We are a small firm that builds welding equipment to order, each unit for a single customer, usually a metal shop with a few welders and no robot specialist. These shops want to hand their repeat jobs to a robot without fencing off part of the hall. They need an enclosed welding cell with its own six-axis collaborative arm, delivered as one unit, anchored to the floor and run from an ordinary socket. The customer's own welding source stands beside it.

Heavy pieces come by hoist or truck. Long ones are swung in over a corner, so the front and one end must open into each other. People outside must be able to watch the arc safely. The hall is dusty, and spatter falls on everything inside. We repair the cells ourselves, arm included, so joints must come apart with hand tools. We have no money for dies or moulds.

| Need | Target or limit |
|---|---|
| Volume | 50 a year |
| Floor space, shut, over everything that sticks out | 2,500 x 1,500 mm |
| Mass with arm | 950 kg at most |
| Workpiece | up to 900 x 1,300 mm, 500 kg |
| Customers' clamps | 16 mm holes, 50 mm grid |
| Table height | 1,100 mm at most |
| Front opening | 1,400 mm at least |
| Arm payload | 10 kg |
| Arm coverage | seams over the whole workpiece |
| Joint speed | 120 °/s base and shoulder, 180 °/s beyond |
| Tool face | ISO 9409-1-50-4-M6 |
| Supply | 230 V, 16 A socket; 900 W without welding source |
| Welding current | 300 A |
| Setting up with doors open | 250 mm/s (ISO 10218-1), monitored to PL d, category 3 |
| Cost to build | €45,000 |

---

**What has to be carried**

Three cases size the structure:
- 5,000 N in the middle of the table.
- The arm stretched level with 10 kg. The load gives 98 N x 1.3 m = 128 N·m at the shoulder. With the arm's own weight I estimate 264 N·m, still to be tested.
- A fitter leaning on the cabinet floor with 1,000 N.

**Fitting table and arm into 2.5 x 1.5 m**

1. *The arm stands at the end of the table.* Behind the table it would reach every corner, but its 250 mm mount would take the depth from 1,352 to 1,602 mm. Even a table only 900 mm wide would need 1,502 mm.

2. *The reach is 1,300 mm* (612 + 572 + 116). The far corner of a 900 x 1,300 piece is 1,500 mm from the base axis. An arm that long needs at least 264 x 1.5/1.3 = 305 N·m, more than the 275 N·m shoulder gives. The check reports the shortfall and asks you about it.

3. *The equipment goes under the table.* At the end of the cell, the 268 mm deep control box would bring the length to 2,467 mm, with 33 mm left for walls and cables. Below, there are 785 mm between floor and deck, and the table top is still at 978 mm.

**A light table that carries 500 kg**

4. *A 12 mm plate on a welded tube frame.* The plate is bought, 1,000 x 1,500 mm, with 600 holes. A 25 mm plate without cross tubes would add over 120 kg and bring the cell to the 950 kg limit or past it. The 70 x 25 x 4 mm tubes run between the rows of holes, 4 mm or more clear of them. With all 5,000 N at the middle of one 974 mm cross tube, the stress is 1,218 N·m / 10.1 cm³ = 121 MPa, against 235. Welding warps the frame, so the plate lies on 2 mm shims that peel in 0.05 mm layers.

5. *The arm stands on a closed box.* An 8 mm channel, 250 mm wide, spans the frame. Left open, it would twist by about 15 mrad under 264 N·m, or 19 mm at full reach. A 6 mm plate welded between its legs makes it about 40 times stiffer, so the twist is 0.4 mrad, or 0.5 mm. A hand hole in this plate reaches the arm's connector.

**Opening a corner**

6. *A folding door in front, a hinged door at the end, and no post between them.* Two sliding leaves would open only about 1,000 mm. One swinging leaf would sweep 2 m of aisle. The folded pair stands about 1 m out and leaves 1,584 mm even with the end door shut. The price is a hood whose front left corner hangs free.

7. *The leading leaf's free end hangs from an upper carriage.* The lower one only guides. Soft pads end the travel. With a 10 mm stroke at 55 N/mm, each would give 550 N, and I allow 300 N. To take the same 2.7 J within 300 N, they are 36 mm long and give 2 x 2.7 J / 300 N = 18 mm, at 16.7 N/mm; whether they still stop the door has to be tested.

8. *The walls are bolted 2 mm panels with folded rims.* The windows are 6 mm filter polycarbonate. Two 190 mm roof ports take the fume duct, with a baffle below against arc light.

**Six joints from one plan**

9. *Three joint sizes serve six axes.* The cost aim decides this: two large, one middle and three small joints share one layout and one way of building. Each has a hollow 100:1 strain wave reducer, a frameless motor and a spring-applied brake.

| Axis | Needed, N·m | Motor x 100 x 0.65 | Reducer average | Rated |
|---|---|---|---|---|
| Base | no gravity load | 280 | 281 | 275 |
| Shoulder | 264 | 280 | 281 | 275 |
| Elbow | 115 (estimate) | 156 | 140 | 135 |
| Wrist 1 | 98 N x 0.148 m = 14.5 | 32 | 39 | 24 |
| Wrist 2 | 98 N x 0.092 m = 9 | 32 | 39 | 24 |
| Wrist 3 | none if the load is centred | 32 | 39 | 24 |

The wrist figures put the load at the flange face; the rest of the 24 N·m is for a torch's overhang and the wrists' own weight. That 24 N·m is their reducer's rating at 2,000 rpm. The larger reducers are rated for only 178 and 87 N·m at that speed, so long work at full reach costs life. The brakes hold 400, 180 and 50 N·m at the joints, each below its reducer's peak torque. The reducers' crossed roller bearings carry the tilting moment; their rating must be confirmed with the supplier.

10. *The links plug together.* Each plug has a clocking pin and radial screws, so a joint comes off with hand tools. The upper arm is 110 x 3 mm aluminium tube. At its bored end, where 2.6 mm of wall is left, 264 N·m gives under 12 MPa, or about 36 beside a pin hole, against 97 in fatigue, so stiffness governs. Four M8 screws on a 170 mm circle hold the base, with about 1.6 kN on the worst one.

11. *The wiring runs through the joints.* It is tied at both ends of each hollow shaft, so only the length between twists. The cables from the hood run down the end wall, and the torch's hose pack passes 100 mm grommets in floor and deck.

**Keeping people out of reach of a moving arm**

12. *Two channels watch the speed in every joint.* Each has its own read head and processor, and either can cut the drive and the brake current. At 250 mm/s, a 12 ms reaction is 3 mm of travel. Each door has two coded switches. In normal running, an open door ramps the arm down, and two contactors drop after 0.5 s. For setting up, the pendant's enabling switch stands in for the doors.

**Making fifty a year**

- Cabinet, walls, hood and doors: laser cut and bent steel, which needs no dies. Rims get relieved corners.
- Table frame: sawn, drilled and welded tube.
- Joint housings and elbow bend: sand-cast A356, 350 a year in all, machined only at their ends.
- Flanges, motor housings and arm ends: turned 6061. Rotor shafts: turned 7075.
- Joint caps and cable anchors: printed ASA. Flare at the shoulder: printed PETG.
- Bought: fixture plate, reducers, motors, brakes, control box, safety relay, tracks, hinges, latches, pendant.

**Assembly and service**

1. Bolt up bottom rails, brackets, floor and feet. Fit the control box and gear case.
2. Add posts, top rails, covers and vented panels.
3. Bolt deck to table frame, set them on, shim and screw down the plate.
4. Build each drive on its reducer. Plug the arm together from the base, leading the wiring on, then store the encoder zeros and close the caps.
5. Set on the walls, then the hood with its lamp and track carrier.
6. Fit tracks, doors, seals and switches. Wire up and test each safety channel alone.

Panels open with quarter-turn latches. Hatches under the table let out what falls through the plate.

**Check against the brief**

| Target | Verdict |
|---|---|
| 50 a year | not shown: no dies, but four sets of patterns and core boxes; the hours per cell have to be worked out |
| 2,500 x 1,500 mm | met: 2,199 x 1,352, over hinges, feet and stop button |
| 950 kg | to be weighed: planned at 830 kg, but my estimate of the parts reaches about 900 |
| 900 x 1,300 mm piece | met: 1,000 x 1,500 plate |
| 500 kg | cross tubes hold; plate, rails and feet to be load tested |
| 16 mm holes, 50 mm grid | met: 16.03 mm, 50 mm apart |
| Table 1,100 mm | met: 978 |
| Opening 1,400 mm | met: 1,584 |
| 10 kg | to be tested: with the load centred at the tool face, the shoulder has 4% in hand at 1.3 m, and about 3% where the wrist stretches to 1.33 m; its reducer's life is open and must be worked out from the welding cycle |
| Whole workpiece | missed: an upright torch covers at best 1,090 of 1,300 mm at 900 mm width, and not the strip beside the base; the rest needs a leaned torch or a turned piece. Will you turn such pieces, or should we price a longer arm with a larger shoulder joint, which still won't cover the strip beside the base? |
| Joint speeds | missed: at full load the shoulder would need 264 x 2.09 / 0.65 = 850 W, and the motors get 540 W, so the tool is kept under 1 m/s, which allows 120 °/s only within 0.48 m of the axis, and the elbow alone about 135 °/s at most. The 850 W leave 50 W of your 900 W for all else: may the arm stay slower, or may it draw more? |
| Tool face | met: four M6 on a 50 mm circle, 63 mm face |
| 230 V, 900 W | to be tested: all outputs at full rating would add up to 936 W before losses, so the control box caps the motors' power at 540 W, but not their current, which holds up the load. With 96 W for brakes and logic and 120 W at 24 V that makes 756 W, or 756 / 0.85 = 889 W from the socket if the supplies lose 15%, which must be measured. At 1 m/s and full load the shoulder takes 264 / 1.3 / 0.65 = 312 W of the 540 W; with the windings' heat and the other joints, the cap may still cost speed |
| 300 A | 50 mm² return, 6 A/mm²; such cable carries about 285 A nonstop, so without pauses it and its socket must grow to 70 mm²; to be tested |
| 250 mm/s, PL d | built for it; validation and stopping distance to be tested |
| €45,000 | not costed; served by untooled sheet metal, three joint sizes and sand castings; to be priced before release, patterns included |
| Hoist or truck | missed for a hoist: the fixed roof keeps its rope off the table; a C-hook or an opening roof has to be designed |
| Watching the arc | not shown: the panes' filter grade must be set for 300 A, and the door gaps checked for stray light |
| Dust and spatter | open: the vents need filters, and the lower track, pendant and panes need covers, none of them drawn yet |
| Hand tools | joints unplug, but a drive comes out only after a bonded encoder ring is warmed and pulled; to be tried |

Weak spots, all still open:
- The free hood corner may sag, and the upper track with it; the sag must be calculated before release, then measured.
- Missed: the doors have no guard locking, so they can be opened during a weld. Both need locks that open only once the arm stands still and the arc is out; where these fit at the open corner has to be worked out.
- The arm can reach walls and roof, so the controller must be set to keep arm and torch clear of them; these limits aren't in the model yet.
- The wrist boards would overheat at a steady 9 A, their peak. At the rated 4 A they lose a fifth as much. The drives need a time limit for anything above that, which is still to be fixed.

The model that follows still has unlocked doors. I won't release it for building before the locks are in, the open points are settled and you have answered both questions in the check.

design.py (build123d, millimetres) builds the pieces and their assembly, and ends with product, the parts list, where each made piece names the folder of its shop programs. Its other words: bodies: what moves as one, the first standing still; joins: how the copies of a body hold; joints: a tree, each at 0 in the pose drawn; stops: copies that meet at the end of a range; loops: pins that close a linkage; couples: gears, screws, belts and cables; cables: drawn only; order: each copy with the way it comes from, and how far; show: about six seconds of the product at work; carries: the load of its use; yearly: how many are made in a year; spec: the ratings, loads, sizes and flows of such a product; drives: what moves each axis; tools: tool points with their payload; unit: two parts of one bought reducer or screw. Part 1 of 5:

FILE: design.py
"""Enclosed cobot welding cell: cabinet, fixture table, cabin, doors and a six-axis arm.

The folding door is at +x, the side door at -y, and the arm stands at the +y end.
"""

import math
from collections import defaultdict
from contextlib import contextmanager
from types import SimpleNamespace

from build123d import *


# ---------------------------------------------------------------- sizes of the cell

HALF_X, HALF_Y, CORNER_R = 590, 1090, 40
BASE_Z, DECK_Z, HOOD_Z, ROOF_Z = 105, 890, 2075, 2420
THIN, MEDIUM, THICK = 2, 3, 4  # sheet gauges; each bends at a radius of its thickness
CLEAR = {2: 2.4, 3: 3.4, 4: 4.5, 5: 5.5, 6: 6.6, 8: 9, 16: 17}
HEAVY, HEAVY_R = 8, 10  # plate for brackets and nut bars, and its bend radius
CLINCH_HOLE = {4: 5.4, 5: 6.4, 6: 8.7}
RIVET_NUT = {6: (9, 14), 8: (11, 16)}  # hole and length; the countersunk head is 3 wider than the hole

# Cabinet
POST_LEG, MIDDLE_POST, POST_RIM = 232, 244, 30
POST_COLUMNS, POST_TOP_ROWS, POST_LOW_ROW = (77, 208), (854, 792, 730), 137
MIDDLE_COLUMNS, MIDDLE_TOP_ROWS, MIDDLE_LOW_ROWS = (-72, -24, 24, 72), (854, 756), (145, 240)
COVER_AT, COVER_W, COVER_Z, COVER_TOP, COVER_PITCH, COVER_ROW = 142, 78, 708, 860, 65, 815
POST_WINDOW, SELECTOR_Z, PANEL_HOLE = (44, 125), 742, 22.3  # the standard hole for buttons and switches
PROCESS_Z, RETURN_SOCKET = (SELECTOR_Z + COVER_ROW) / 2, 30
RAIL_FLANGE, RAIL_SHORT, TOP_WAIST, LOW_WAIST, RAIL_MARGIN = 115, 42, 822, 176, 17
FLOOR_X, FLOOR_Y, FLOOR_SCREW_X = 515, 1020, 497
BEARER_YS, BEARER_W, BEARER_H = (-820, -300, 300, 820), 80, 34
FOOT_X, FOOT_Y, FOOT_PLATE, FOOT_INNER, STEM = 540, 1040, (145, 100, 8), 25, 140
TUCKED_IN = 180  # the foot under the open corner stands back from both faces
CORNER_LEG, CORNER_FROM, CORNER_TOP, MIDDLE_REACH, NUT_BAR = 228, 52, 165, 80, 24
PANEL_GAP, PANEL_RIM = 3, 18
VENT, VENT_PITCH, VENT_COLUMNS, VENT_ROWS, VENT_AT, VENT_ZS = 9, 15, 10, 16, 182, (370, 630)
LATCH_IN, LATCH_ZS = 22, (208, 790)
LATCH_D, LATCH_FLATS, LATCH_L, LATCH_SQUARE, CAM_T = 19, 16, 12, 8, 2.5
PULL, PULL_CUT, PULL_Z = (96, 38), (88, 30), 796

# Table
PLATE, PLATE_Y, PLATE_CHAMFER, GRID, GRID_HOLE = (1000, 1500, 12), -265, 2, 50, 16.03
SHIM_T, SHIM_D, EDGE_SHIM, EDGE_SHIM_YS = 2, 20, (8, 40), (-995, -490, -40, 465)  # peeled until the plate lies flat on the welded frame
TUBE_W, TUBE_H, TUBE_WALL = 25, 70, 4  # a clamping bolt passes each tube by 4 or more
FRAME_X, FRAME_Y0, FRAME_Y1 = 512, -1055, 860
PLATE_SCREW_X, PLATE_SCREW_PITCH, END_SCREW_Y = 300, 450, -765
FRAME_BOLT_YS = (-950, -400, 300, 780)
ROBOT_Y, CONSOLE_W, CONSOLE_H, CONSOLE_T = 615, 250, 40, 8
ADAPTER_D, ADAPTER_T, ADAPTER_PCD, CONNECTOR_D = 250, 20, 220, 24
CLOSER_T, CLOSER_LAND = 6, 6  # the plate that closes the console's channel, and the land for its fillet welds
CABLE_GROMMET, RETURN_GROMMET, GROMMET_HOLE, RETURN_AT = (420, 930), (-320, 435), 48, (-450, 435)
DECK_ENTRY, FLOOR_ENTRY, SERVICE_HOLE = (-410, 918), (-380, 660), 100  # the way of the torch's hose pack; a Euro connector passes
HATCH, HATCH_LAP = (300, 230), 24
SWITCH_GROMMET_X, SIDE_GROMMET_Y, SWITCH_HOLE, DUCT_HOLE = 440, -930, 10, 24
PENDANT, PENDANT_R, PENDANT_AT, PENDANT_TURN, PENDANT_SLOPE = (330, 245, 22), 32, (457, 581, 1000), 70, 48
HOOK_X, HOOK_W, HORN, HORN_TURN = 105, 26, (170, 22), 30
STAND_W, STAND_UP, STAND_FOOT, STAND_T, STAND_R, RELEASE_Z = 100, 90, 60, 6, 8, 50

# Cabin and hood
WALL_W, WALL_RIM, RIM_SCREW, WALL_SCREW_X, SEAM_ZS = 480, 40, 25, 150, (1000, 1485, 1970)
REAR_WALLS, END_WALL_SCREWS = (-720, -240, 240, 720), (-390, -90, 90, 390)
SHOE, SHOE_SCREW, LONG_SHOE = 78, 62, (218, 33)
FASCIA_SCREW_ZS, FASCIA_SCREW_XS, FASCIA_LAP = (2174, 2365), (522, -562), 26
ROOF_SCREW_XS, ROOF_SCREW_YS = (-300, 0, 300), (-1000, -700, -400, -100, 100, 400, 700, 1000)
PORT_Y, PORT_D, TOWER_AT, TOWER_D, TOWER_PITCH = 200, 190, (475, -1027), 50, 32
STIFFENER_YS, STIFFENER_H, STIFFENER_W, BAFFLE_X, LAMP_X = (-720, -340, 340, 720), 80, 40, 180, 330
CARRIER_SCREW_YS, CARRIER_CLIP_YS, CARRIER_CLIP_ZS = (-960, -620, -280, 60, 400, 740), range(-800, 801, 400), (2060, 2040)
BUTTON_Y, BUTTON_ZS = 1025, (1160, 1220, 1300)  # reset, start and a second stop, on the front upright beside the window

# Doors
DOOR_Z0, DOOR_Z1, DOOR_RIM = 902, 2070, 30
HINGE_OUT, HINGE_HALF, HINGE_H, HINGE_SCREW, HINGE_PITCH = 5, 4.5, 60, 21, 26
SIDE_HINGE_X, SIDE_HINGE_ZS, SIDE_OPEN = -360, (1222, 1750), 92
CLOSING_LIP, LIP_OUT, LIP_DROP = 60, 8, 18  # the side door's lip: its depth, and how far it stands beyond the front and below the door
SIDE_PULL_IN, MAGNET_IN, MAGNET_UP, MAGNET = 74, 50, 24, (18, 8)
FRAME_HINGE_Y, FOLD_HINGE_ZS, INNER_LEAF, LEAD_LEAF = 990, (1020, 1480, 1940), 1000, 1012
SEAL_W, SEAL_T, SEAL_IN = 15, 12, 15  # sponge strips in the 9 mm slots between the hinges
PIVOT_IN, CARRIAGE_OPEN, LEAD_RIM_CUT = 17, 622, 62
WINDOW, WINDOW_R, WINDOW_Z, PANE_LAP, PANE_T, PANE_HOLE, GLAZING_T = (590, 400), 95, 1283, 26, 6, 7, 4
HANDLE_IN, HANDLE_Z, HANDLE_PITCH, HANDLE_OUT, HANDLE_D = 32, 1260, 300, 42, 20
TRACK_ZS, TRACK_END, TRACK_OUT, TRACK_D, TRACK_HOLE = (912, 2044), 716, 16, 16, 24
TRACK_YS = [-945 + 120 * k for k in range(14)]
CARRIAGE_L, CARRIAGE_FACE, CARRIAGE_PITCH, BRACKET_H, PIN_D, BUSH_D = 50, 33, 30, 19, 10, 12
BOSS_D, BOSS_H, LEAF_STIFFENER, STRAP_IN, STRAP_ZS = 20, 12, (960, 24), 35, (1240, 1740)
GUSSET_L, GUSSET_DEPTH, GUSSET_FULL, GUSSET_TOE, GUSSET_LEAN = 150, 24, 50, 8, 4  # it leans away from the pivot, to clear the bracket
BUSH_FLANGE, PIN_COLLAR, TRACK_BACK = (18, 1), 17, 6
BUFFER_L, SWITCH_H, SIDE_SWITCH_XS, FRONT_SWITCH_PITCH, MAGNET_POST = 30, 20, (455, 480), 40, 40
BUFFER_WEB, PAD_L, PAD_W, PAD_H, PAD_UP = 10, 36, 14, 20, 3  # the web of an end buffer, and the soft pad on it that the carriage meets
SWITCH_GAP, SWITCH_SEAT, DOOR_STOP_D, SIDE_STOP_X, SIDE_STOP_ZS = 2, 8.5, 18, 490, (950, 2020)
STRIKE_YS, STRIKE_W, STRIKE_UP, STRIKE_END = TRACK_YS[8:11], 22, 27, 15  # on three screws of each track, next to the shut door's fold

# Equipment in the cabinet
BOX, BOX_Y, BOX_LUGS = (460, 268, 420), 600, (490, 200)
GEAR_X, GEAR_Y, GEAR_W, GEAR_H, GEAR_FOOT, DIN_Z, DIN_L = -330, -600, 400, 450, 60, 400, 380
CASE_H, CASE_DEPTH, CASE_WALL, TERMINALS_AT, DIN_STEP = 300, 130, 3, -147, 0.7
MAINS_AT, GLAND_D, PLUG_D, EARTH_AT = (GEAR_X + 26, GEAR_Y + TERMINALS_AT), 20, 37, (TERMINALS_AT - 18, 60)
EARTH_D, FLOOR_EARTH_IN, PANEL_EARTH_Z = 5, 150, 250

# Worked out
DECK_TOP = DECK_Z + THICK
FRAME_TOP = DECK_TOP + TUBE_H
PLATE_Z = FRAME_TOP + SHIM_T
CONSOLE_TOP = DECK_TOP + THIN + CONSOLE_H
FLOOR_Z = BASE_Z - MEDIUM
BRACKET_Z = BASE_Z + THICK
TUCKED_FOOT = (HALF_X - TUCKED_IN, TUCKED_IN - HALF_Y)
TUBE_X = FRAME_X - TUBE_W / 2
CROSS_YS = [PLATE_Y + k * PLATE_SCREW_PITCH for k in (-1, 0, 1)]
PLATE_SCREWS = [(x, y) for x in (-PLATE_SCREW_X, PLATE_SCREW_X) for y in CROSS_YS] + [(0, END_SCREW_Y)]
END_PANEL = 2 * (HALF_X - POST_LEG - PANEL_GAP)
LONG_PANEL = HALF_Y - POST_LEG - MIDDLE_POST / 2 - 2 * PANEL_GAP
LONG_PANEL_AT = (HALF_Y - POST_LEG + MIDDLE_POST / 2) / 2
REAR_LEG, END_LEG = HALF_Y - 2 * WALL_W, HALF_X - WALL_W
SIDE_DOOR = HALF_X + LIP_OUT - SIDE_HINGE_X - HINGE_HALF
MAGNET_ZS = (DOOR_Z0 + MAGNET_UP, DOOR_Z1 - MAGNET_UP)
TRACK_SCREW_ZS = (TRACK_ZS[0] + TRACK_HOLE, TRACK_ZS[1] - TRACK_HOLE)
STRIKE_ZS, STRIKE_FACE = (TRACK_ZS[0] + STRIKE_UP, TRACK_ZS[1] - STRIKE_UP), FRAME_X + TRACK_BACK + THICK
FRONT_SWITCH_Y, FRONT_STOP_Y = sum(STRIKE_YS[:2]) / 2, sum(STRIKE_YS[1:]) / 2
SWITCH_GROMMETS = [(SWITCH_GROMMET_X, y) for y in (SIDE_GROMMET_Y, FRONT_SWITCH_Y)]
BUFFER_Y = CARRIAGE_OPEN + (CARRIAGE_L + BUFFER_WEB) / 2 + PAD_L
FOLD_Y = FRAME_HINGE_Y - 2 * HINGE_HALF - INNER_LEAF
FRAME_HINGE = Vector(HALF_X + HINGE_OUT, FRAME_HINGE_Y)
FOLD_HINGE = Vector(HALF_X - DOOR_RIM - HINGE_OUT, FOLD_Y)
PIVOT = Vector(HALF_X - PIVOT_IN, FOLD_Y - HINGE_HALF - LEAD_LEAF + PIVOT_IN)
SIDE_HINGE = Vector(SIDE_HINGE_X, -HALF_Y - HINGE_OUT)

# ---------------------------------------------------------------- sizes of the arm

BASE_D, BASE_H, BASE_RIM, BASE_PCD, BASE_SEAT = 196, 96, 30, 170, 16  # four M8 on a 170 circle
BASE_PIN_SEAT, BASE_PIN_DEPTH, BASE_PIN_SLOT = 8.03, 10, 10  # a hole for one pin, and for the other a radial slot of that length
UPPER_ARM, FOREARM = 612, 572
UPPER_TUBE, FORE_TUBE = (110, 3), (88.9, 3.2)  # diameter and wall
ROOT_COLLAR, COLLAR, CONE_H, TUBE_LAP, BAND_T = 25, 3, 62, 40, 0.6
TUBE_SKIM, TUBE_PINS = 0.8, (120, 240)  # what is bored out of a tube's ends, and the angles of its pins
KEY_D, KEY_L, KEY_OUT, KEY_FIT = 3, 8, 2, 0.03  # the pin that clocks a plug in its socket
BEND_OFFSET, BEND_REACH, BEND_R, CROTCH_R = 63, 76, 46, 2
TOOL_L, TOOL_D, TOOL_NOSE, TOOL_PCD, TOOL_RECESS, TOOL_RECESS_DEPTH = 34, 63, 6.5, 50, 31.5, 6  # ISO 9409-1-50-4-M6
ARM_HEADING, ELBOW_ANGLE, WRIST_1_ANGLE, WRIST_2_ANGLE = -142, 74, 60, 90
RATIO, BOARD_T, STANDOFF, CAP_WALL, CAP_SEAT, LEAD_SLOT = 100, 1.6, 10, 2.5, 5, 11
GASKET_T, GASKET_GAP, BEARING_LIP = 2, 1.4, 1.5
SLIP, BRAKE_SPIGOT = 0.03, 1.5  # what a seat is under the H7 bore of a hub or an encoder ring; the rim that centres a brake
TUBE_STEP, TUBE_STEP_GAP = 0.8, 0.5  # the step of a cable tube under its bearing's inner ring, and its end play
HUB_KEY, KEYSEAT, KEYWAY = (2, 8), 1.2, 1  # a DIN 6885 key's width and length, and its depths in shaft and hub
HEAD_PIN, HEAD_PIN_IN = (2, 6), 3.5  # two pins place a read head on its brake
CHANNEL_TURNS = (0, 120)  # how far the read head, its lead and its plug are turned about a joint's axis, for safety channels A and B
THERMAL_PAD = 10  # the side of the soft pads that lead a large board's heat down to the brake's case
TEACH_SPEED = 250  # mm/s, the reduced speed of ISO 10218-1
ANCHOR_T, ANCHOR_POST, ANCHOR_LIP, TIE, TIE_Z = 4.5, 2.5, 1.5, (2.5, 1), 3.5  # a harness is tied to an anchor at each end of a cable tube
BRANCH_PLUG, BRAKE_PLUG, MOTOR_PLUG, ENCODER_PLUG, SIGNAL_PLUG, TUBE_PLUG = 0, 92, 120, 150, 208, 240  # their angles on a drive board
SIGNAL_ASIDE = 12  # from the branch's power plug to its own signal plug


def socket(d, depth, screw, length, count):
    """A plug and socket between two links: its diameter and depth, and its radial screws."""
    return SimpleNamespace(d=d, depth=depth, screw=screw, length=length, count=count, at=depth / 2)


LARGE_SOCKET, MIDDLE_SOCKET = socket(134, 16, 5, 16, 8), socket(102, 14, 4, 16, 8)
TUBE_SOCKET, FORE_SOCKET, SMALL_SOCKET = socket(96, 14, 4, 16, 8), socket(78, 14, 4, 16, 12), socket(76, 11, 3, 12, 6)


def joint_size(**sizes):
    """One size of joint. Its z runs from the seam into the housing, and its x toward the branch."""
    s = SimpleNamespace(**sizes)
    s.seat = s.gear.seat + s.clamp
    s.ring_end = s.seat + 2.5 * s.gear.screw
    s.skirt = s.gear.od + 0.4
    s.stack_z = max(s.gear.end, s.gear.body_end + s.motor.overhang + 2)
    s.coil_top = s.stack_z + s.motor.stack + s.motor.overhang
    s.back = s.coil_top + 1.5
    s.washer_z = s.back + s.bearing[2]
    s.brake_z = s.washer_z + s.washer.high + BEARING_LIP
    s.brake_top = s.brake_z + s.brake.h
    s.hub_square = (0.5, s.brake.h - 4.5)
    s.ring_d = s.bearing[0] + 10
    s.ring_bore = s.tube[0] - 0.9
    s.anchor_r = s.tube[0] / 2 + 5.5
    s.board_z = s.brake_top + STANDOFF
    s.cap_r = s.r - 6.5
    return s


def header(mouth, peg_in=4.58, pegs=(0,), peg_d=3):
    """A plug on a drive board: the radius of its mouth, and its pegs, which are those of Micro-Fit 3.0 unless given."""
    return SimpleNamespace(mouth=mouth, peg_in=peg_in, pegs=pegs, peg_d=peg_d)


# All that lies inside the housings. The reducers are ordered with their flanges turned down from 147, 115 and 84.
# A wrist's cable tube passes its two-way Nano-Fit plug and its five-way GH plug.
LARGE_BOARD = SimpleNamespace(name="Large", d=86, bore=16, pcd=76, tube=header(27), branch=header(31), motor=header(35, pegs=(-5.35, 5.35)),
                              signal_mouths=(30, 35), wire=3, thermal_pads=[(side * 8.5, 35.7) for side in (-1, 1)])
SMALL_BOARD = SimpleNamespace(name="Small", d=64, bore=11, pcd=55, tube=header(18.5, 3.2, (-1.25, 1.25), 1.7), branch=header(20), motor=header(27),
                              signal_mouths=(20, 24), wire=2, thermal_pads=[])
LARGE = joint_size(
    name="Large", r=76, wall=5, branch_z=84, branch_x=92, branch_r=75, slope=15, parting=63, cap_h=13,
    plug=LARGE_SOCKET, branch=LARGE_SOCKET, clamp=4, sleeve=120, web=5, drum=26, bearing=(30, 42, 7), neck=32.4, board=LARGE_BOARD,
    tube=(25, 1.5), tube_bearing=(25, 32, 4), washer=SimpleNamespace(od=41.6, bore=35, t=0.5, high=2, free=4, newtons=75),
    gear=SimpleNamespace(size=32, od=144, flange=11, pcd=132, screw=5, length=25, body=115, seat=25, body_end=57.5, end=64.5, bore=36,
                         out=97, out_pcd=72, out_screw=5, out_length=12, out_depth=7.5, hub=54, hub_pcd=45, hub_screw=4, grams=(2900, 900, 400),
                         series="high-torque", torques=(178, 281, 433)),
    motor=SimpleNamespace(od=115, stack=25, overhang=6.5, inner=87, bore=72, rim=2.8, torque=4.3, amps=23.4, rpm=2000, grams=(919, 367)),
    brake=SimpleNamespace(d=108, h=14, pcd=96, screw=4, length=20, torque=4, grams=600), rated=275, peak=330, speed=120)
MIDDLE = joint_size(
    name="Middle", r=59, wall=4.5, branch_z=65, branch_x=75, branch_r=55, slope=10, parting=57, cap_h=14,
    plug=MIDDLE_SOCKET, branch=TUBE_SOCKET, clamp=4, sleeve=94, web=4.5, drum=22, bearing=(25, 32, 4), neck=27, board=LARGE_BOARD,
    tube=(20, 1.5), tube_bearing=(20, 27, 4), washer=SimpleNamespace(od=31.6, bore=28, t=0.3, high=1.5, free=3, newtons=30),
    gear=SimpleNamespace(size=25, od=112, flange=9, pcd=102, screw=4, length=20, body=90, seat=21, body_end=48.5, end=54.5, bore=29,
                         out=76, out_pcd=57, out_screw=4, out_length=10, out_depth=6, hub=42, hub_pcd=35.5, hub_screw=3, grams=(1350, 420, 190),
                         series="high-torque", torques=(87, 140, 204)),
    motor=SimpleNamespace(od=85, stack=23, overhang=5.5, inner=63, bore=51, rim=2.2, torque=2.4, amps=19.7, rpm=3000, grams=(461, 191)),
    brake=SimpleNamespace(d=86, h=11, pcd=70, screw=3, length=16, torque=1.8, grams=290), rated=135, peak=150, speed=180)
SMALL = joint_size(
    name="Small", r=45, wall=4, branch_z=58, branch_x=58, branch_r=44, slope=10, parting=44, cap_h=16,
    plug=SMALL_SOCKET, branch=SMALL_SOCKET, clamp=3, sleeve=68, web=4, drum=9, bearing=(17, 26, 5), neck=19.4, board=SMALL_BOARD,
    tube=(12, 1), tube_bearing=(12, 18, 4), washer=SimpleNamespace(od=25.6, bore=21.4, t=0.3, high=1.4, free=3.2, newtons=40),
    gear=SimpleNamespace(size=17, od=82, flange=7, pcd=74, screw=3, length=16, body=64, seat=20, body_end=48.5, end=55.5, bore=19,
                         out=54, out_pcd=40, out_screw=3, out_length=8, out_depth=4.5, hub=32, hub_pcd=25.5, hub_screw=3, grams=(650, 200, 120),
                         series="slim", torques=(24, 39, 54)),
    motor=SimpleNamespace(od=60, stack=10, overhang=4.5, inner=43, bore=33, rim=1.8, torque=0.5, amps=5.5, rpm=4000, grams=(140, 54)),
    brake=SimpleNamespace(d=62, h=10, pcd=48, screw=3, length=16, torque=0.5, grams=140), rated=24, peak=54, speed=180)
JOINT_SIZES = (LARGE, MIDDLE, SMALL)
HUB_DEPTH, PIN_HOLE = 4.5, 7.97  # of the threads in a wave generator; for the two pins under the base
UPPER_TUBE_L = UPPER_ARM - LARGE.branch_x - MIDDLE.branch_x - ROOT_COLLAR - COLLAR
FORE_TUBE_L = FOREARM - BEND_REACH - SMALL.branch_x - 2 * COLLAR

# ---------------------------------------------------------------- ways of drawing

LOW, HIGH = (Align.CENTER, Align.CENTER, Align.MIN), (Align.CENTER, Align.CENTER, Align.MAX)
UP, DOWN = (0, 0, 1), (0, 0, -1)


def facing(point, way):
    """A place at a point, with its z along a direction."""
    return Plane(origin=point, z_dir=way).location


def flat(points, z, way=UP):
    """Places at one height, with their z up or down."""
    return [facing((x, y, z), way) for x, y in points]


def circle_of(pcd, count, start=0):
    """Points evenly spread on a bolt circle."""
    turns = [math.radians(start + 360 * k / count) for k in range(count)]
    return [(pcd / 2 * math.cos(a), pcd / 2 * math.sin(a)) for a in turns]


def radial(r, z, count):
    """Places round a cylinder, looking outward."""
    return [facing((x, y, z), (x, y, 0)) for x, y in circle_of(2 * r, count, 180 / count)]


def pair(pitch, middle=0):
    return (middle - pitch / 2, middle + pitch / 2)


def holes(spots, d, depth):
    """Holes from each place along its -z."""
    with Locations(*[spot * Pos(0, 0, 0.5) for spot in spots]):
        Cylinder(d / 2, depth + 0.5, align=HIGH, mode=Mode.SUBTRACT)


def countersunk(spots, d, head, depth):
    holes(spots, d, depth)
    with Locations(*[spot * Pos(0, 0, 1) for spot in spots]):
        Cone(0.5, head / 2 + 1, head / 2 + 0.5, align=HIGH, mode=Mode.SUBTRACT)


def sunk_holes(spots, screw, depth):
    """Clearance holes with the 90 degree seat of an ISO 10642 head."""
    countersunk(spots, CLEAR[screw], 2.24 * screw, depth)


def rivet_holes(spots, screw):
    """Holes for countersunk rivet nuts in a wall of the table frame."""
    countersunk(spots, RIVET_NUT[screw][0], RIVET_NUT[screw][0] + 3, TUBE_WALL)


def block(x0, x1, y0, y1, z0, z1, mode=Mode.ADD):
    with Locations(((x0 + x1) / 2, (y0 + y1) / 2, (z0 + z1) / 2)):
        Box(abs(x1 - x0), abs(y1 - y0), abs(z1 - z0), mode=mode)


def outline(points):
    return Face(Wire.make_polygon([Vector(*p) for p in points]))


def turned(profile, mode=Mode.ADD):
    """A closed profile of (radius, z), revolved about z."""
    revolve(Plane.XZ * outline(profile), Axis.Z, mode=mode)


def sleeve(bore, od, z0, z1):
    """The profile of a plain ring."""
    return [(bore / 2, z0), (od / 2, z0), (od / 2, z1), (bore / 2, z1)]


def strip(points, t, radii=None):
    """The section of a bent sheet. The points are one of its faces, with the metal on their left; radii are inside radii."""
    line = [Vector(*p) for p in points]
    ways = [(b - a).normalized() for a, b in zip(line, line[1:])]
    lefts = [Vector(-w.Y, w.X) for w in ways]
    mitres = [lefts[0], *((a + b) / (1 + a.dot(b)) for a, b in zip(lefts, lefts[1:])), lefts[-1]]
    other = [p + m * t for p, m in zip(line, mitres)]
    face = outline([*line, *other[::-1]])
    for k, r in enumerate(radii or [t] * (len(line) - 2), 1):
        outer, inner = (line, other) if ways[k - 1].cross(ways[k]).Z > 0 else (other, line)
        for corner, radius in ((outer[k], r + t), (inner[k], r)):
            face = face.fillet_2d(radius, [face.vertices().sort_by_distance(corner)[0]])
    return face


def rim(a, b, height, t, radius=None):
    """Folds a rim up from a skin on z = 0 that lies left of the line a to b, which is the rim's outer face."""
    a, b = Vector(*a), Vector(*b)
    way = (b - a).normalized()
    across = Plane(origin=a, x_dir=(-way.Y, way.X, 0), z_dir=way)
    radius = radius or t
    extrude(across * strip([(0, height), (0, 0), (2 * t + radius, 0)], t, [radius]), (b - a).length, dir=way)


def notch(a, b, t):
    """Clears the skin for a rim that ends inside the blank, with a relief at each end."""
    a, b = Vector(*a), Vector(*b)
    way, length = (b - a).normalized(), (b - a).length
    cut = [(-t, -t), (length + t, -t), (length + t, 3 * t), (length, 3 * t), (length, 2 * t), (0, 2 * t), (0, 3 * t), (-t, 3 * t)]
    extrude(Plane(origin=a, x_dir=way, z_dir=UP) * outline(cut), t, dir=UP, mode=Mode.SUBTRACT)


def pan(width, z0, z1, depth, t, plus_depth=None, minus_depth=None, plus_cut=0):
    """A skin with four rims and relieved corners. Its x is across, its y is the height above the floor, its z points into the cell."""
    x, e = width / 2, 2.5 * t
    block(-x + 2 * t, x - 2 * t, z0 + e, z1 - e, 0, t)
    if plus_cut:
        block(x - 3 * t, x, z0 + 3 * t, z1 - 3 * t, 0, t)
        notch((x, z0 + plus_cut), (x, z1 - plus_cut), t)
    rim((-x + e, z0), (x - e, z0), depth, t)
    rim((x - e, z1), (-x + e, z1), depth, t)
    rim((x, z0 + (plus_cut or e)), (x, z1 - (plus_cut or e)), plus_depth or depth, t)
    rim((-x, z1 - e), (-x, z0 + e), minus_depth or depth, t)


# The four sides, each with y up and z pointing into the cell; and the four corners, with x and y along their legs
FRONT = Plane((HALF_X, 0, 0), x_dir=(0, -1, 0), z_dir=(-1, 0, 0)).location
REAR = Plane((-HALF_X, 0, 0), x_dir=(0, 1, 0), z_dir=(1, 0, 0)).location
LEFT = Plane((0, -HALF_Y, 0), x_dir=(-1, 0, 0), z_dir=(0, 1, 0)).location
RIGHT = Plane((0, HALF_Y, 0), x_dir=(1, 0, 0), z_dir=(0, -1, 0)).location
REAR_LEFT, FRONT_LEFT = Pos(-HALF_X, -HALF_Y), Pos(HALF_X, -HALF_Y) * Rot(0, 0, 90)
FRONT_RIGHT, REAR_RIGHT = Pos(HALF_X, HALF_Y) * Rot(0, 0, 180), Pos(-HALF_X, HALF_Y) * Rot(0, 0, 270)
CORNERS = [REAR_LEFT, FRONT_LEFT, FRONT_RIGHT, REAR_RIGHT]
SIDES = ((FRONT, HALF_Y), (REAR, HALF_Y), (LEFT, HALF_X), (RIGHT, HALF_X))

# ---------------------------------------------------------------- cabinet

COVER_SCREWS = [(u, z) for u in pair(COVER_PITCH) for z in pair(COVER_PITCH, COVER_ROW)]
DECK_SCREWS = {HALF_Y: [u + d for u in REAR_WALLS for d in pair(2 * WALL_SCREW_X)], HALF_X: list(END_WALL_SCREWS)}
SHOE_YS = pair(2 * (HALF_Y - SHOE_SCREW))
BOX_SCREWS = [(x, y) for x in pair(BOX_LUGS[0]) for y in pair(BOX_LUGS[1], BOX_Y)]
GEAR_SCREWS = [(GEAR_X - GEAR_FOOT + 20, y) for y in pair(GEAR_W - 80, GEAR_Y)]
PANELS = [(side * Pos(u, 0), half == HALF_Y, -1 if u > 0 else 1) for side, half in SIDES for u in (pair(2 * LONG_PANEL_AT) if half == HALF_Y else (0,))]
# Earth studs, each with its wire along x. The floor has one for each panel, one for the mains and one for the table.
FLOOR_EARTHS = [at * Plane((0, BASE_Z, FLOOR_EARTH_IN), x_dir=(way, 0, 0), z_dir=(0, 1, 0)).location for at, _, way in PANELS]
FLOOR_EARTHS += [Pos(GEAR_X + 100, GEAR_Y + EARTH_AT[0], BASE_Z) * Rot(0, 0, 180), Pos(DECK_ENTRY[0], DECK_ENTRY[1] - 150, BASE_Z) * Rot(0, 0, 90)]
GEAR_EARTH, PANEL_EARTH = Plane((0, *EARTH_AT), x_dir=UP, z_dir=(1, 0, 0)).location, Pos(0, PANEL_EARTH_Z, THIN) * Rot(0, 0, -90)


def on_both_legs(points):
    """Places on the outer faces of a corner post, from (distance from the corner, height)."""
    return [facing((u, 0, z), (0, -1, 0)) for u, z in points] + [facing((0, u, z), (-1, 0, 0)) for u, z in points]


def post_bolts(half, top):
    """Where the posts are bolted to a rail of that half length."""
    rows, middle_rows = (POST_TOP_ROWS, MIDDLE_TOP_ROWS) if top else ((POST_LOW_ROW,), MIDDLE_LOW_ROWS)
    corners = [(side * (half - u), z) for side in (-1, 1) for u in POST_COLUMNS for z in rows]
    return corners + [(u, z) for u in MIDDLE_COLUMNS for z in middle_rows if half == HALF_Y]


def make_corner_post():
    with BuildPart() as post:
        extrude(Plane.XY.offset(BASE_Z) * strip([(0, POST_LEG), (0, 0), (POST_LEG, 0)], THICK, [CORNER_R - THICK]), DECK_Z - BASE_Z, dir=UP)
        holes(on_both_legs([(u, z) for u in POST_COLUMNS for z in (*POST_TOP_ROWS, POST_LOW_ROW)]), CLEAR[8], THICK)
        holes(on_both_legs([(COVER_AT + u, z) for u, z in COVER_SCREWS]), 4, THICK)
        # Service windows behind the covers
        u, z = pair(POST_WINDOW[0], COVER_AT), pair(POST_WINDOW[1], (COVER_Z + COVER_TOP) / 2)
        block(*u, 0, THICK, *z, Mode.SUBTRACT)
        block(0, THICK, *u, *z, Mode.SUBTRACT)
    return post.part


def between_rails(width):
    """The ends of the two rims of a post or panel, which turn in between the rails."""
    return [[(side * width / 2, z) for z in (LOW_WAIST + 6, TOP_WAIST - 6)][::side] for side in (-1, 1)]


def make_middle_post():
    with BuildPart() as post:
        block(*pair(MIDDLE_POST), BASE_Z, DECK_Z, 0, THICK)
        for ends in between_rails(MIDDLE_POST):
            notch(*ends, THICK)
            rim(*ends, POST_RIM, THICK)
        holes(flat([(u, z) for u in MIDDLE_COLUMNS for z in MIDDLE_TOP_ROWS + MIDDLE_LOW_ROWS], THICK), CLEAR[8], THICK)
    return post.part


def in_flange(points, top):
    """Places on the outer face of a rail's flange, from (along, depth behind the posts' faces)."""
    return [facing((u, DECK_Z if top else BASE_Z, depth - THICK), (0, 1 if top else -1, 0)) for u, depth in points]


def deck_nuts(half):
    return in_flange([(u, RIM_SCREW) for u in DECK_SCREWS[half] + list(SHOE_YS) * (half == HALF_Y)], top=True)


def cabinet_rail(half, top):
    """An angle behind the posts. Its web reaches out to the bolts, and the panels' latches turn behind its waist."""
    edge, way, waist = (DECK_Z, -1, TOP_WAIST) if top else (BASE_Z, 1, LOW_WAIST)
    long = half == HALF_Y
    end = half - RAIL_SHORT
    reach = end if long else half - RAIL_FLANGE - 2
    with BuildPart() as rail:
        block(-end, end, edge + way * (2 if long else 3) * THICK, waist, 0, THICK)
        if top:
            for u in [side * (half - column) for side in (-1, 1) for column in POST_COLUMNS]:
                block(*pair(2 * RAIL_MARGIN, u), waist, POST_TOP_ROWS[-1] - RAIL_MARGIN, 0, THICK)
            for u in pair(2 * (half - COVER_AT)):
                block(*pair(COVER_W, u), waist, COVER_TOP - 5, 0, THICK, Mode.SUBTRACT)
        if long:
            block(*pair(MIDDLE_POST - 40), waist, (MIDDLE_TOP_ROWS if top else MIDDLE_LOW_ROWS)[-1] + way * RAIL_MARGIN, 0, THICK)
        rim((-way * reach, edge), (way * reach, edge), RAIL_FLANGE - THICK, THICK)
        holes(flat(post_bolts(half, top), THICK), CLEAR[8], THICK)
        if long:
            # Tongues that reach into the corner posts
            block(-half + 14, half - 14, edge, edge + way * THICK, 18, RAIL_FLANGE - THICK)
        if top:
            holes(deck_nuts(half), CLINCH_HOLE[6], THICK)
        if top and long:
            # Room for the heads of the screws that hold the table frame on the deck
            holes(in_flange([(side * y, HALF_X - TUBE_X) for y in FRAME_BOLT_YS for side in (-1, 1)], top), 18, THICK)
        if long and not top:
            holes(in_flange([(y, HALF_X - FLOOR_SCREW_X) for y in BEARER_YS], top), CLEAR[8], THICK)
            holes(in_flange([(y, HALF_X - FOOT_X) for y in (-FOOT_Y, 0, FOOT_Y)], top), CLEAR[16], THICK)
    return rail.part


def make_long_top_rail():
    return cabinet_rail(HALF_Y, top=True)


def make_short_top_rail():
    return cabinet_rail(HALF_X, top=True)


def make_long_bottom_rail():
    return cabinet_rail(HALF_Y, top=False)


def make_short_bottom_rail():
    return cabinet_rail(HALF_X, top=False)


MIDDLE_BAR = MIDDLE_COLUMNS[-1] - MIDDLE_COLUMNS[0] + NUT_BAR


def make_corner_bracket():
    """Lies on the bottom rails, takes a post's bolts, and brings its load to the foot."""
    face, height = 2 * THICK, CORNER_TOP - BRACKET_Z
    start = face + 1.5 * HEAVY + HEAVY_R
    with BuildPart() as bracket:
        block(start, CORNER_LEG, start, CORNER_LEG, 0, HEAVY)
        rim((CORNER_FROM, face), (CORNER_LEG, face), height, HEAVY, HEAVY_R)
        rim((face, CORNER_LEG), (face, CORNER_FROM), height, HEAVY, HEAVY_R)
        holes(on_both_legs([(u, POST_LOW_ROW - BRACKET_Z) for u in POST_COLUMNS]), 8, face + HEAVY)
        holes(flat([(HALF_X - FOOT_X, HALF_Y - FOOT_Y), (TUCKED_IN, TUCKED_IN)], HEAVY), CLEAR[16], HEAVY)
    return bracket.part


def make_middle_bracket():
    """The same for a middle post."""
    face = 2 * THICK
    with BuildPart() as bracket:
        block(*pair(MIDDLE_BAR), face + HEAVY + HEAVY_R, MIDDLE_REACH, 0, HEAVY)
        rim(*[(u, face) for u in pair(MIDDLE_BAR)], MIDDLE_LOW_ROWS[-1] + RAIL_MARGIN - BRACKET_Z, HEAVY, HEAVY_R)
        holes([facing((u, face, z - BRACKET_Z), (0, -1, 0)) for u in MIDDLE_COLUMNS for z in MIDDLE_LOW_ROWS], 8, HEAVY)
        holes(flat([(0, HALF_X - FOOT_X)], HEAVY), CLEAR[16], HEAVY)
    return bracket.part


def nut_bar(stations):
    """Lies behind a top rail, and takes a row of a post's bolts."""
    with BuildPart() as bar:
        block(min(stations) - NUT_BAR / 2, max(stations) + NUT_BAR / 2, *pair(NUT_BAR), 0, HEAVY)
        holes(flat([(u, 0) for u in stations], HEAVY), 8, HEAVY)
    return bar.part


def make_corner_nut_bar():
    return nut_bar([z - POST_TOP_ROWS[1] for z in POST_TOP_ROWS])


def make_middle_nut_bar():
    return nut_bar(MIDDLE_COLUMNS)


def make_floor_bearer():
    """A channel across the cabinet, with its legs down."""
    x, y = FLOOR_X, BEARER_W / 2
    with BuildPart() as bearer:
        extrude(Plane.YZ * strip([(y, -BEARER_H), (y, 0), (-y, 0), (-y, -BEARER_H)], THICK), x, both=True)
        holes(flat([(u, 0) for u in pair(2 * FLOOR_SCREW_X)], 0), CLEAR[8], THICK)
    return bearer.part


def make_floor():
    """The floor of the equipment compartment."""
    with BuildPart() as floor:
        with BuildSketch():
            RectangleRounded(2 * FLOOR_X, 2 * FLOOR_Y, 10)
        extrude(amount=MEDIUM)
        holes(flat([(x, y) for x in pair(2 * FLOOR_SCREW_X) for y in BEARER_YS], MEDIUM), CLEAR[8], MEDIUM)
        holes(flat([TUCKED_FOOT], MEDIUM), 34, MEDIUM)  # clears the foot's nut
        holes(flat(BOX_SCREWS + GEAR_SCREWS, MEDIUM), CLINCH_HOLE[6], MEDIUM)
        holes(flat([MAINS_AT], MEDIUM), GLAND_D + 0.5, MEDIUM)
        holes(flat([FLOOR_ENTRY], MEDIUM), SERVICE_HOLE, MEDIUM)
        holes([Pos(0, 0, -FLOOR_Z) * spot for spot in FLOOR_EARTHS], EARTH_D, MEDIUM)
    return floor.part


def make_foot_plate():
    length, width, t = FOOT_PLATE
    with BuildPart() as plate:
        with BuildSketch():
            with Locations((length / 2 - FOOT_INNER, 0)):
                RectangleRounded(length, width, 5)
            Circle(16 / 2, mode=Mode.SUBTRACT)
            # For M12 floor anchors
            with Locations((length - FOOT_INNER - 20, 0)), GridLocations(0, 33, 1, 3):
                Circle(13 / 2, mode=Mode.SUBTRACT)
        extrude(amount=t)
    return plate.part


def latch_points(width, z):
    return [(u, z) for u in pair(width - 2 * LATCH_IN)]


def latch_section(play=0):
    """Two flats keep a latch's housing from turning in its panel."""
    with BuildSketch() as section:
        Circle((LATCH_D + play) / 2)
        Rectangle(LATCH_FLATS + play, 2 * LATCH_D, mode=Mode.INTERSECT)
    return section.sketch


def vented_panel(width):
    """Lies against the rails, with a rim at each side between them."""
    rims = between_rails(width)
    with BuildPart(mode=Mode.PRIVATE) as blank:
        block(*pair(width), BASE_Z, DECK_Z - PANEL_GAP, 0, THIN)
        for ends in rims:
            notch(*ends, THIN)
        block(*pair(PULL_CUT[0]), *pair(PULL_CUT[1], PULL_Z), 0, THIN, Mode.SUBTRACT)
        for point in [point for z in LATCH_ZS for point in latch_points(width, z)]:
            extrude(Pos(*point) * latch_section(0.3), THIN, mode=Mode.SUBTRACT)
        holes([PANEL_EARTH], EARTH_D, THIN)
    skin = blank.faces().sort_by(Axis.Z)[0]
    grid = GridLocations(VENT_PITCH, VENT_PITCH, VENT_COLUMNS, VENT_ROWS).locations
    vents = [Wire.make_rect(VENT, VENT, Plane(Pos(u, z) * spot)) for u in pair(2 * VENT_AT) for z in VENT_ZS for spot in grid]
    with BuildPart() as panel:
        for ends in rims:
            rim(*ends, PANEL_RIM, THIN)
        extrude(Face(skin.outer_wire(), [*skin.inner_wires(), *vents]), THIN, dir=UP, clean=False)
    return panel.part


def make_long_panel():
    return vented_panel(LONG_PANEL)


def make_end_panel():
    return vented_panel(END_PANEL)


def post_cover(*openings):
    """openings: (height, diameter)."""
    with BuildPart() as cover:
        with BuildSketch():
            with Locations((0, (COVER_Z + COVER_TOP) / 2)):
                RectangleRounded(COVER_W, COVER_TOP - COVER_Z, 3)
            with Locations(*COVER_SCREWS):
                Circle(CLEAR[4] / 2, mode=Mode.SUBTRACT)
            for z, d in openings:
                with Locations((0, z)):
                    Circle(d / 2, mode=Mode.SUBTRACT)
        extrude(amount=THIN)
    return cover.part


def make_post_cover():
    return post_cover()


def make_switch_plate():
    """For the selector and the stop button's cable."""
    return post_cover((SELECTOR_Z, PANEL_HOLE), (COVER_ROW, PANEL_HOLE))


def make_welder_plate():
    """At the rear, for the welding source's return, its process line and its enable line."""
    return post_cover((SELECTOR_Z, RETURN_SOCKET + 0.5), (PROCESS_Z, PANEL_HOLE), (COVER_ROW, PANEL_HOLE))


# In the gear case x runs along the rail and y up, from the rail's middle
DIN_POINTS = [(x, 0) for x in pair(DIN_L - 20)]
CASE_POINTS = [(x, y) for x in pair(GEAR_W - 80) for y in pair(CASE_H - 40)]
GEAR_NUTS = [facing((0, x, DIN_Z - BASE_Z + y), (1, 0, 0)) for x, y in DIN_POINTS + CASE_POINTS]


def make_gear_plate():
    """Stands on the floor and carries the gear case."""
    with BuildPart() as plate:
        extrude(Plane.XZ * strip([(-GEAR_FOOT, 0), (0, 0), (0, GEAR_H)], MEDIUM), GEAR_W / 2, both=True)
        holes(flat([(x - GEAR_X, y - GEAR_Y) for x, y in GEAR_SCREWS], MEDIUM), CLEAR[6], MEDIUM)
        holes(GEAR_NUTS, CLINCH_HOLE[5], MEDIUM)
        holes([GEAR_EARTH], EARTH_D, MEDIUM)
    return plate.part


# ---------------------------------------------------------------- table

RIM_XY = [(x, y) for x in pair(2 * (HALF_X - RIM_SCREW)) for y in DECK_SCREWS[HALF_Y] + list(SHOE_YS)]
RIM_XY += [(x, y) for x in DECK_SCREWS[HALF_X] for y in pair(2 * (HALF_Y - RIM_SCREW))]
FRAME_BOLTS = [(x, y) for x in pair(2 * TUBE_X) for y in FRAME_BOLT_YS]
FRAME_MIDDLE = (FRAME_Y0 + FRAME_Y1) / 2
SPINE_YS = (FRAME_Y0 + TUBE_W, CROSS_YS[0] - TUBE_W / 2)
TRAY = Pos(*PENDANT_AT) * Rot(0, 0, PENDANT_TURN) * Rot(PENDANT_SLOPE, 0, 0)
STAND = Pos(*PENDANT_AT[:2], CONSOLE_TOP) * Rot(0, 0, PENDANT_TURN)
STAND_KNEE = (STAND.inverse() * TRAY * Pos(0, STAND_UP, -THICK)).position
STAND_SCREWS = [(x, STAND_KNEE.Y - STAND_FOOT + 20) for x in pair(STAND_W - 30)]
RELEASE_SEAT = Plane((0, STAND_KNEE.Y + STAND_T, RELEASE_Z), x_dir=(1, 0, 0), z_dir=(0, -1, 0)).location
TRAY_SCREWS = [(x, STAND_UP + y) for x in pair(STAND_W - 30) for y in (35, 70)]
TRAY_CORNER = (PENDANT[0] / 2 - 15, PENDANT[1] - 15)
SWITCH_CABLE_X = sum(SIDE_SWITCH_XS) / 2
HATCH_YS = CROSS_YS[::2]
HATCH_SCREWS = [(x, y) for x in pair(HATCH[0] + HATCH_LAP) for y in pair(HATCH[1] - 2 * HATCH_LAP)]


def make_deck():
    """Closes the cabinet and keeps spatter from the equipment."""
    with BuildPart() as deck:
        with BuildSketch():
            RectangleRounded(2 * HALF_X, 2 * HALF_Y, CORNER_R)
        extrude(amount=THICK)
        holes(flat(RIM_XY, THICK), CLEAR[6], THICK)
        holes(flat(FRAME_BOLTS, THICK), CLEAR[8], THICK)
        holes(flat([CABLE_GROMMET, RETURN_GROMMET], THICK), GROMMET_HOLE, THICK)
        holes(flat([DECK_ENTRY, (0, ROBOT_Y)], THICK), SERVICE_HOLE, THICK)
        holes(flat(SWITCH_GROMMETS, THICK), SWITCH_HOLE, THICK)
        # Two hatches under the outer cross tubes open all five pockets below the plate
        with BuildSketch():
            with Locations(*[(0, y) for y in HATCH_YS]):
                RectangleRounded(*HATCH, 10)
        extrude(amount=THICK, mode=Mode.SUBTRACT)
        holes(flat([(x, y + middle) for middle in HATCH_YS for x, y in HATCH_SCREWS], THICK), 6, THICK)
    return deck.part

def make_hatch_cover():
    """Is taken off from the cabinet, to clear out what falls through the plate."""
    with BuildPart() as cover:
        with BuildSketch():
            RectangleRounded(HATCH[0] + 2 * HATCH_LAP, HATCH[1] + 2 * HATCH_LAP, 10)
            with Locations(*HATCH_SCREWS):
                Circle(CLEAR[6] / 2, mode=Mode.SUBTRACT)
        extrude(amount=THIN)
    return cover.part


def frame_tube(length, mitred=False):
    """A length of the table frame's tube, along y, with its outer side at +x."""
    with BuildPart() as tube:
        with BuildSketch(Plane.XZ) as section:
            RectangleRounded(TUBE_W, TUBE_H, TUBE_WALL + 1)
            RectangleRounded(TUBE_W - 2 * TUBE_WALL, TUBE_H - 2 * TUBE_WALL, 1, mode=Mode.SUBTRACT)
        extrude(section.sketch, length / 2, both=True)
        if mitred:
            for side in (-1, 1):
                split(bisect_by=Plane((TUBE_W / 2, side * length / 2, 0), z_dir=(1, -side, 0)))
    return tube.part


def side_tube(front):
    way = 1 if front else -1
    with BuildPart() as tube:
        add(frame_tube(FRAME_Y1 - FRAME_Y0, mitred=True))
        rivet_holes(flat([(0, way * (y - FRAME_MIDDLE)) for y in FRAME_BOLT_YS], -TUBE_H / 2, DOWN), 8)
        if front:
            def outside(*ys):
                return [facing((TUBE_W / 2, y - FRAME_MIDDLE, TRACK_SCREW_ZS[0] - DECK_TOP - TUBE_H / 2), (1, 0, 0)) for y in ys]

            rivet_holes(outside(*TRACK_YS, BUFFER_Y), 6)
            # For the cable of the folding door's lower switch
            holes(outside(FRONT_SWITCH_Y), SWITCH_HOLE, TUBE_W)
    return tube.part


def make_front_tube():
    return side_tube(front=True)


def make_rear_tube():
    return side_tube(front=False)


def make_end_tube():
    """Drilled for the side door's lower stop, its switch and the cable."""
    z = MAGNET_ZS[0] - DECK_TOP - TUBE_H / 2
    with BuildPart() as tube:
        add(frame_tube(2 * FRAME_X, mitred=True))
        holes([facing((TUBE_W / 2, x, z), (1, 0, 0)) for x in SIDE_SWITCH_XS], 4, TUBE_WALL)
        holes([facing((TUBE_W / 2, SWITCH_CABLE_X, z), (1, 0, 0))], SWITCH_HOLE, TUBE_W)
        holes([facing((TUBE_W / 2, SIDE_STOP_X, SIDE_STOP_ZS[0] - DECK_TOP - TUBE_H / 2), (1, 0, 0))], 6, TUBE_WALL)
    return tube.part


def make_cross_tube():
    """Reinforces the plate between two rows of its holes."""
    with BuildPart() as tube:
        add(frame_tube(2 * (FRAME_X - TUBE_W)))
        rivet_holes(flat([(0, x) for x in pair(2 * PLATE_SCREW_X)], TUBE_H / 2), 8)
    return tube.part


def make_spine_tube():
    """Carries the plate's loading end."""
    with BuildPart() as tube:
        add(frame_tube(SPINE_YS[1] - SPINE_YS[0]))
        rivet_holes(flat([(0, END_SCREW_Y - sum(SPINE_YS) / 2)], TUBE_H / 2), 8)
    return tube.part


def make_console():
    """The 0 degree robot console: a channel between the frame's side tubes."""
    y = CONSOLE_W / 2
    with BuildPart() as console:
        extrude(Plane.YZ * strip([(y, -CONSOLE_H), (y, 0), (-y, 0), (-y, -CONSOLE_H)], CONSOLE_T, [10, 10]), FRAME_X - TUBE_W, both=True)
        holes(flat(circle_of(ADAPTER_PCD, 4, 45), 0), 8, CONSOLE_T)
        holes(flat([(0, 0)], 0), SERVICE_HOLE, CONSOLE_T)
        holes([Pos(0, -ROBOT_Y, -CONSOLE_TOP) * STAND * spot for spot in flat(STAND_SCREWS, 0)], 6, CONSOLE_T)
    return console.part


def make_console_closer():
    """Welded between the console's legs, it makes a box that the arm twists by 0.4 mrad; a hand reaches the base connector through it."""
    with BuildPart() as closer:
        with BuildSketch():
            Rectangle(2 * (FRAME_X - TUBE_W), CONSOLE_W - 2 * CONSOLE_T)
            Circle(SERVICE_HOLE / 2 + 5, mode=Mode.SUBTRACT)
        extrude(amount=CLOSER_T)
    return closer.part


BASE_PIN_TURN = ARM_HEADING + 90
BASE_BOLTS, BASE_PINS = circle_of(BASE_PCD, 4, ARM_HEADING + 45), circle_of(BASE_PCD, 2, BASE_PIN_TURN)


def make_adapter_plate():
    r, bore = ADAPTER_D / 2, CONNECTOR_D / 2
    with BuildPart() as plate:
        turned([(bore, 0), (r - 1, 0), (r, 1), (r, ADAPTER_T - 1), (r - 1, ADAPTER_T), (bore, ADAPTER_T)])
        sunk_holes(flat(circle_of(ADAPTER_PCD, 4, 45), ADAPTER_T), 8, ADAPTER_T)
        holes(flat(BASE_BOLTS, ADAPTER_T), 8, ADAPTER_T)
        holes(flat(BASE_PINS, ADAPTER_T), PIN_HOLE, ADAPTER_T)
    return plate.part


def make_pendant_tray():
    """Two hooks hold the pendant's lower edge."""
    (x, y), lip = TRAY_CORNER, PENDANT[2] + 1 + THICK
    with BuildPart() as tray:
        with BuildSketch(Plane.XY.offset(-THICK)):
            with Locations((0, (y + 12) / 2)):
                RectangleRounded(2 * x, y - 12, PENDANT_R / 2)
        extrude(amount=THICK)
        for u in pair(2 * HOOK_X):
            hook = strip([(20, lip), (-2 * THICK, lip), (-2 * THICK, -THICK), (20, -THICK)], THICK)
            extrude(Plane.YZ.offset(u) * hook, HOOK_W / 2, both=True)
        holes(flat(TRAY_SCREWS, 0), 4, THICK)
    return tray.part


def make_cord_horn():
    """Welded behind a corner of the tray; the pendant's cord hangs on it."""
    with BuildPart() as horn:
        with BuildSketch():
            SlotOverall(*HORN)
        extrude(amount=HEAVY)
    return horn.part


def make_pendant_stand():
    """Rises from the console behind the tray; its leg takes the brakes' release button."""
    knee, top = STAND_KNEE, (STAND.inverse() * TRAY * Pos(0, STAND_UP + 80, -THICK)).position
    section = strip([(top.Y, top.Z), (knee.Y, knee.Z), (knee.Y, STAND_T), (knee.Y - STAND_FOOT, STAND_T)], STAND_T, [STAND_R, STAND_R])
    with BuildPart() as stand:
        extrude(Plane.YZ * section, STAND_W / 2, both=True)
        holes(flat(STAND_SCREWS, STAND_T), CLEAR[6], STAND_T)
        holes([RELEASE_SEAT * Pos(0, 0, STAND_T)], PANEL_HOLE, STAND_T)
        holes([STAND.inverse() * TRAY * spot for spot in flat(TRAY_SCREWS, -THICK)], CLEAR[4], STAND_T)
    return stand.part


# ---------------------------------------------------------------- cabin and hood

SEAM_HOLES = [(RIM_SCREW, z) for z in SEAM_ZS]


def hinge_holes(heights, depth=HINGE_SCREW - HINGE_OUT):
    return [(depth, z) for middle in heights for z in pair(HINGE_PITCH, middle)]


def in_side_rim(x, points, way=None):
    """Places on the outer face of an upright rim at x, from (depth, height). It looks that way, or away from x = 0."""
    return [facing((x, z, depth), (way or math.copysign(1, x), 0, 0)) for depth, z in points]


def wall(width, screws):
    with BuildPart() as panel:
        pan(width, DECK_TOP, HOOD_Z, WALL_RIM, THIN)
        holes([spot for x in pair(width) for spot in in_side_rim(x, SEAM_HOLES)], CLEAR[6], THIN)
        holes([facing((u, z, RIM_SCREW), (0, way, 0)) for u in screws for z, way in ((DECK_TOP, -1), (HOOD_Z, 1))], CLEAR[6], THIN)
    return panel.part


def make_wall_panel():
    return wall(WALL_W, pair(2 * WALL_SCREW_X))


def make_end_wall():
    return wall(2 * WALL_W, END_WALL_SCREWS)


def upright(x_leg, y_leg, x_hinges=(), y_hinges=()):
    """A corner of the cabin. The return of each leg is bolted to a wall panel, or carries a door's hinges."""
    x_return, y_return = (DOOR_RIM if hinges else WALL_RIM for hinges in (x_hinges, y_hinges))
    section = strip([(y_return, y_leg), (0, y_leg), (0, 0), (x_leg, 0), (x_leg, x_return)], MEDIUM, [MEDIUM, CORNER_R - MEDIUM, MEDIUM])
    with BuildPart() as corner:
        extrude(Plane.XY.offset(DECK_TOP) * section, HOOD_Z - DECK_TOP, dir=UP)
        holes([facing((x_leg, depth, z), (1, 0, 0)) for depth, z in hinge_holes(x_hinges) or SEAM_HOLES], CLINCH_HOLE[5] if x_hinges else CLEAR[6], MEDIUM)
        holes([facing((depth, y_leg, z), (0, 1, 0)) for depth, z in hinge_holes(y_hinges) or SEAM_HOLES], CLINCH_HOLE[5] if y_hinges else CLEAR[6], MEDIUM)
        if x_hinges or y_hinges:
            along_x, along_y = on_both_legs([((x_leg if x_hinges else y_leg) - STRAP_IN, STRAP_ZS[1])])
            holes([along_x if x_hinges else along_y], EARTH_D, MEDIUM)
    return corner.part


def make_side_door_upright():
    return upright(HALF_X + SIDE_HINGE_X - HINGE_HALF, REAR_LEG, x_hinges=SIDE_HINGE_ZS)


def make_rear_upright():
    return upright(REAR_LEG, END_LEG)


def make_front_upright():
    with BuildPart() as corner:
        add(upright(END_LEG, HALF_Y - FRAME_HINGE_Y - HINGE_HALF, y_hinges=FOLD_HINGE_ZS))
        holes([facing((0, HALF_Y - BUTTON_Y, z), (-1, 0, 0)) for z in BUTTON_ZS], PANEL_HOLE, MEDIUM)
    return corner.part


def shoe(inset, long):
    """A plate in a corner of the cabin; a long one reaches a second screw, beside the side door's hinges."""
    length, depth = LONG_SHOE if long else (SHOE, WALL_RIM)
    toe = [(length, inset), (length, depth)] + [(SHOE, depth)] * long
    with BuildPart() as plate:
        with BuildSketch() as plan:
            Polygon((inset, inset), *toe, (WALL_RIM, SHOE), (inset, SHOE), align=None)
            fillet(plan.vertices().sort_by_distance((0, 0, 0))[0], CORNER_R - inset)
            with Locations((RIM_SCREW, SHOE_SCREW), *[(HALF_X + END_WALL_SCREWS[0], RIM_SCREW)] * long):
                Circle(CLEAR[6] / 2, mode=Mode.SUBTRACT)
        extrude(amount=THICK / 2, both=True)
    return plate.part


def make_upright_shoe():
    """Fillet welded from inside into each end of an upright, so that its flush face has no bead; bolted to the deck or the hood."""
    return shoe(MEDIUM, long=False)


def make_long_shoe():
    return shoe(MEDIUM, long=True)


def make_hood_shoe():
    """Welded on the rims of two fascias, where the hood rests on the side door's upright."""
    return shoe(2 * THIN, long=True)


def in_low_rim(us):
    return [facing((u, HOOD_Z, RIM_SCREW), (0, -1, 0)) for u in us]


def roof_flange(ends, screws):
    """Folds a fascia's top edge in under the roof, which is screwed down on it."""
    line = [(u, ROOF_Z - THIN) for u, _ in ends[::-1]]
    notch(*line, THIN)
    rim(*line, WALL_RIM, THIN)
    holes([facing((u, ROOF_Z - THIN, RIM_SCREW), (0, 1, 0)) for u in screws], CLINCH_HOLE[6], THIN)


def long_fascia(radius, screw_depth, rim_screws, roof_screws=()):
    """Wraps round both corners, and laps behind the end fascias."""
    half, back = HALF_Y - THIN, screw_depth + FASCIA_LAP
    section = strip([(-half, back), (-half, 0), (half, 0), (half, back)], THIN, [radius, radius])
    ends = [(u, HOOD_Z) for u in pair(2 * (HALF_Y - CORNER_R - 10))]
    with BuildPart() as fascia:
        extrude(Plane.XZ.offset(-HOOD_Z) * section, ROOF_Z - HOOD_Z, dir=(0, 1, 0))
        notch(*ends, THIN)
        rim(*ends, WALL_RIM, THIN)
        holes([spot for x in pair(2 * half) for spot in in_side_rim(x, [(screw_depth, z) for z in FASCIA_SCREW_ZS])], CLINCH_HOLE[6], THIN)
        holes(in_low_rim(rim_screws), CLEAR[6], THIN)
        if roof_screws:
            roof_flange(ends, roof_screws)
    return fascia.part


def make_front_fascia():
    return long_fascia(CORNER_R - THIN, HALF_X - FASCIA_SCREW_XS[0], [-y for y in (*CARRIER_SCREW_YS, SHOE_YS[1])])


def make_rear_fascia():
    return long_fascia(THIN, HALF_X + FASCIA_SCREW_XS[1], DECK_SCREWS[HALF_Y] + list(SHOE_YS), ROOF_SCREW_YS)


END_RIM_XS = (FASCIA_SCREW_XS[1] + FASCIA_LAP + 6, FASCIA_SCREW_XS[0] - FASCIA_LAP - 6)
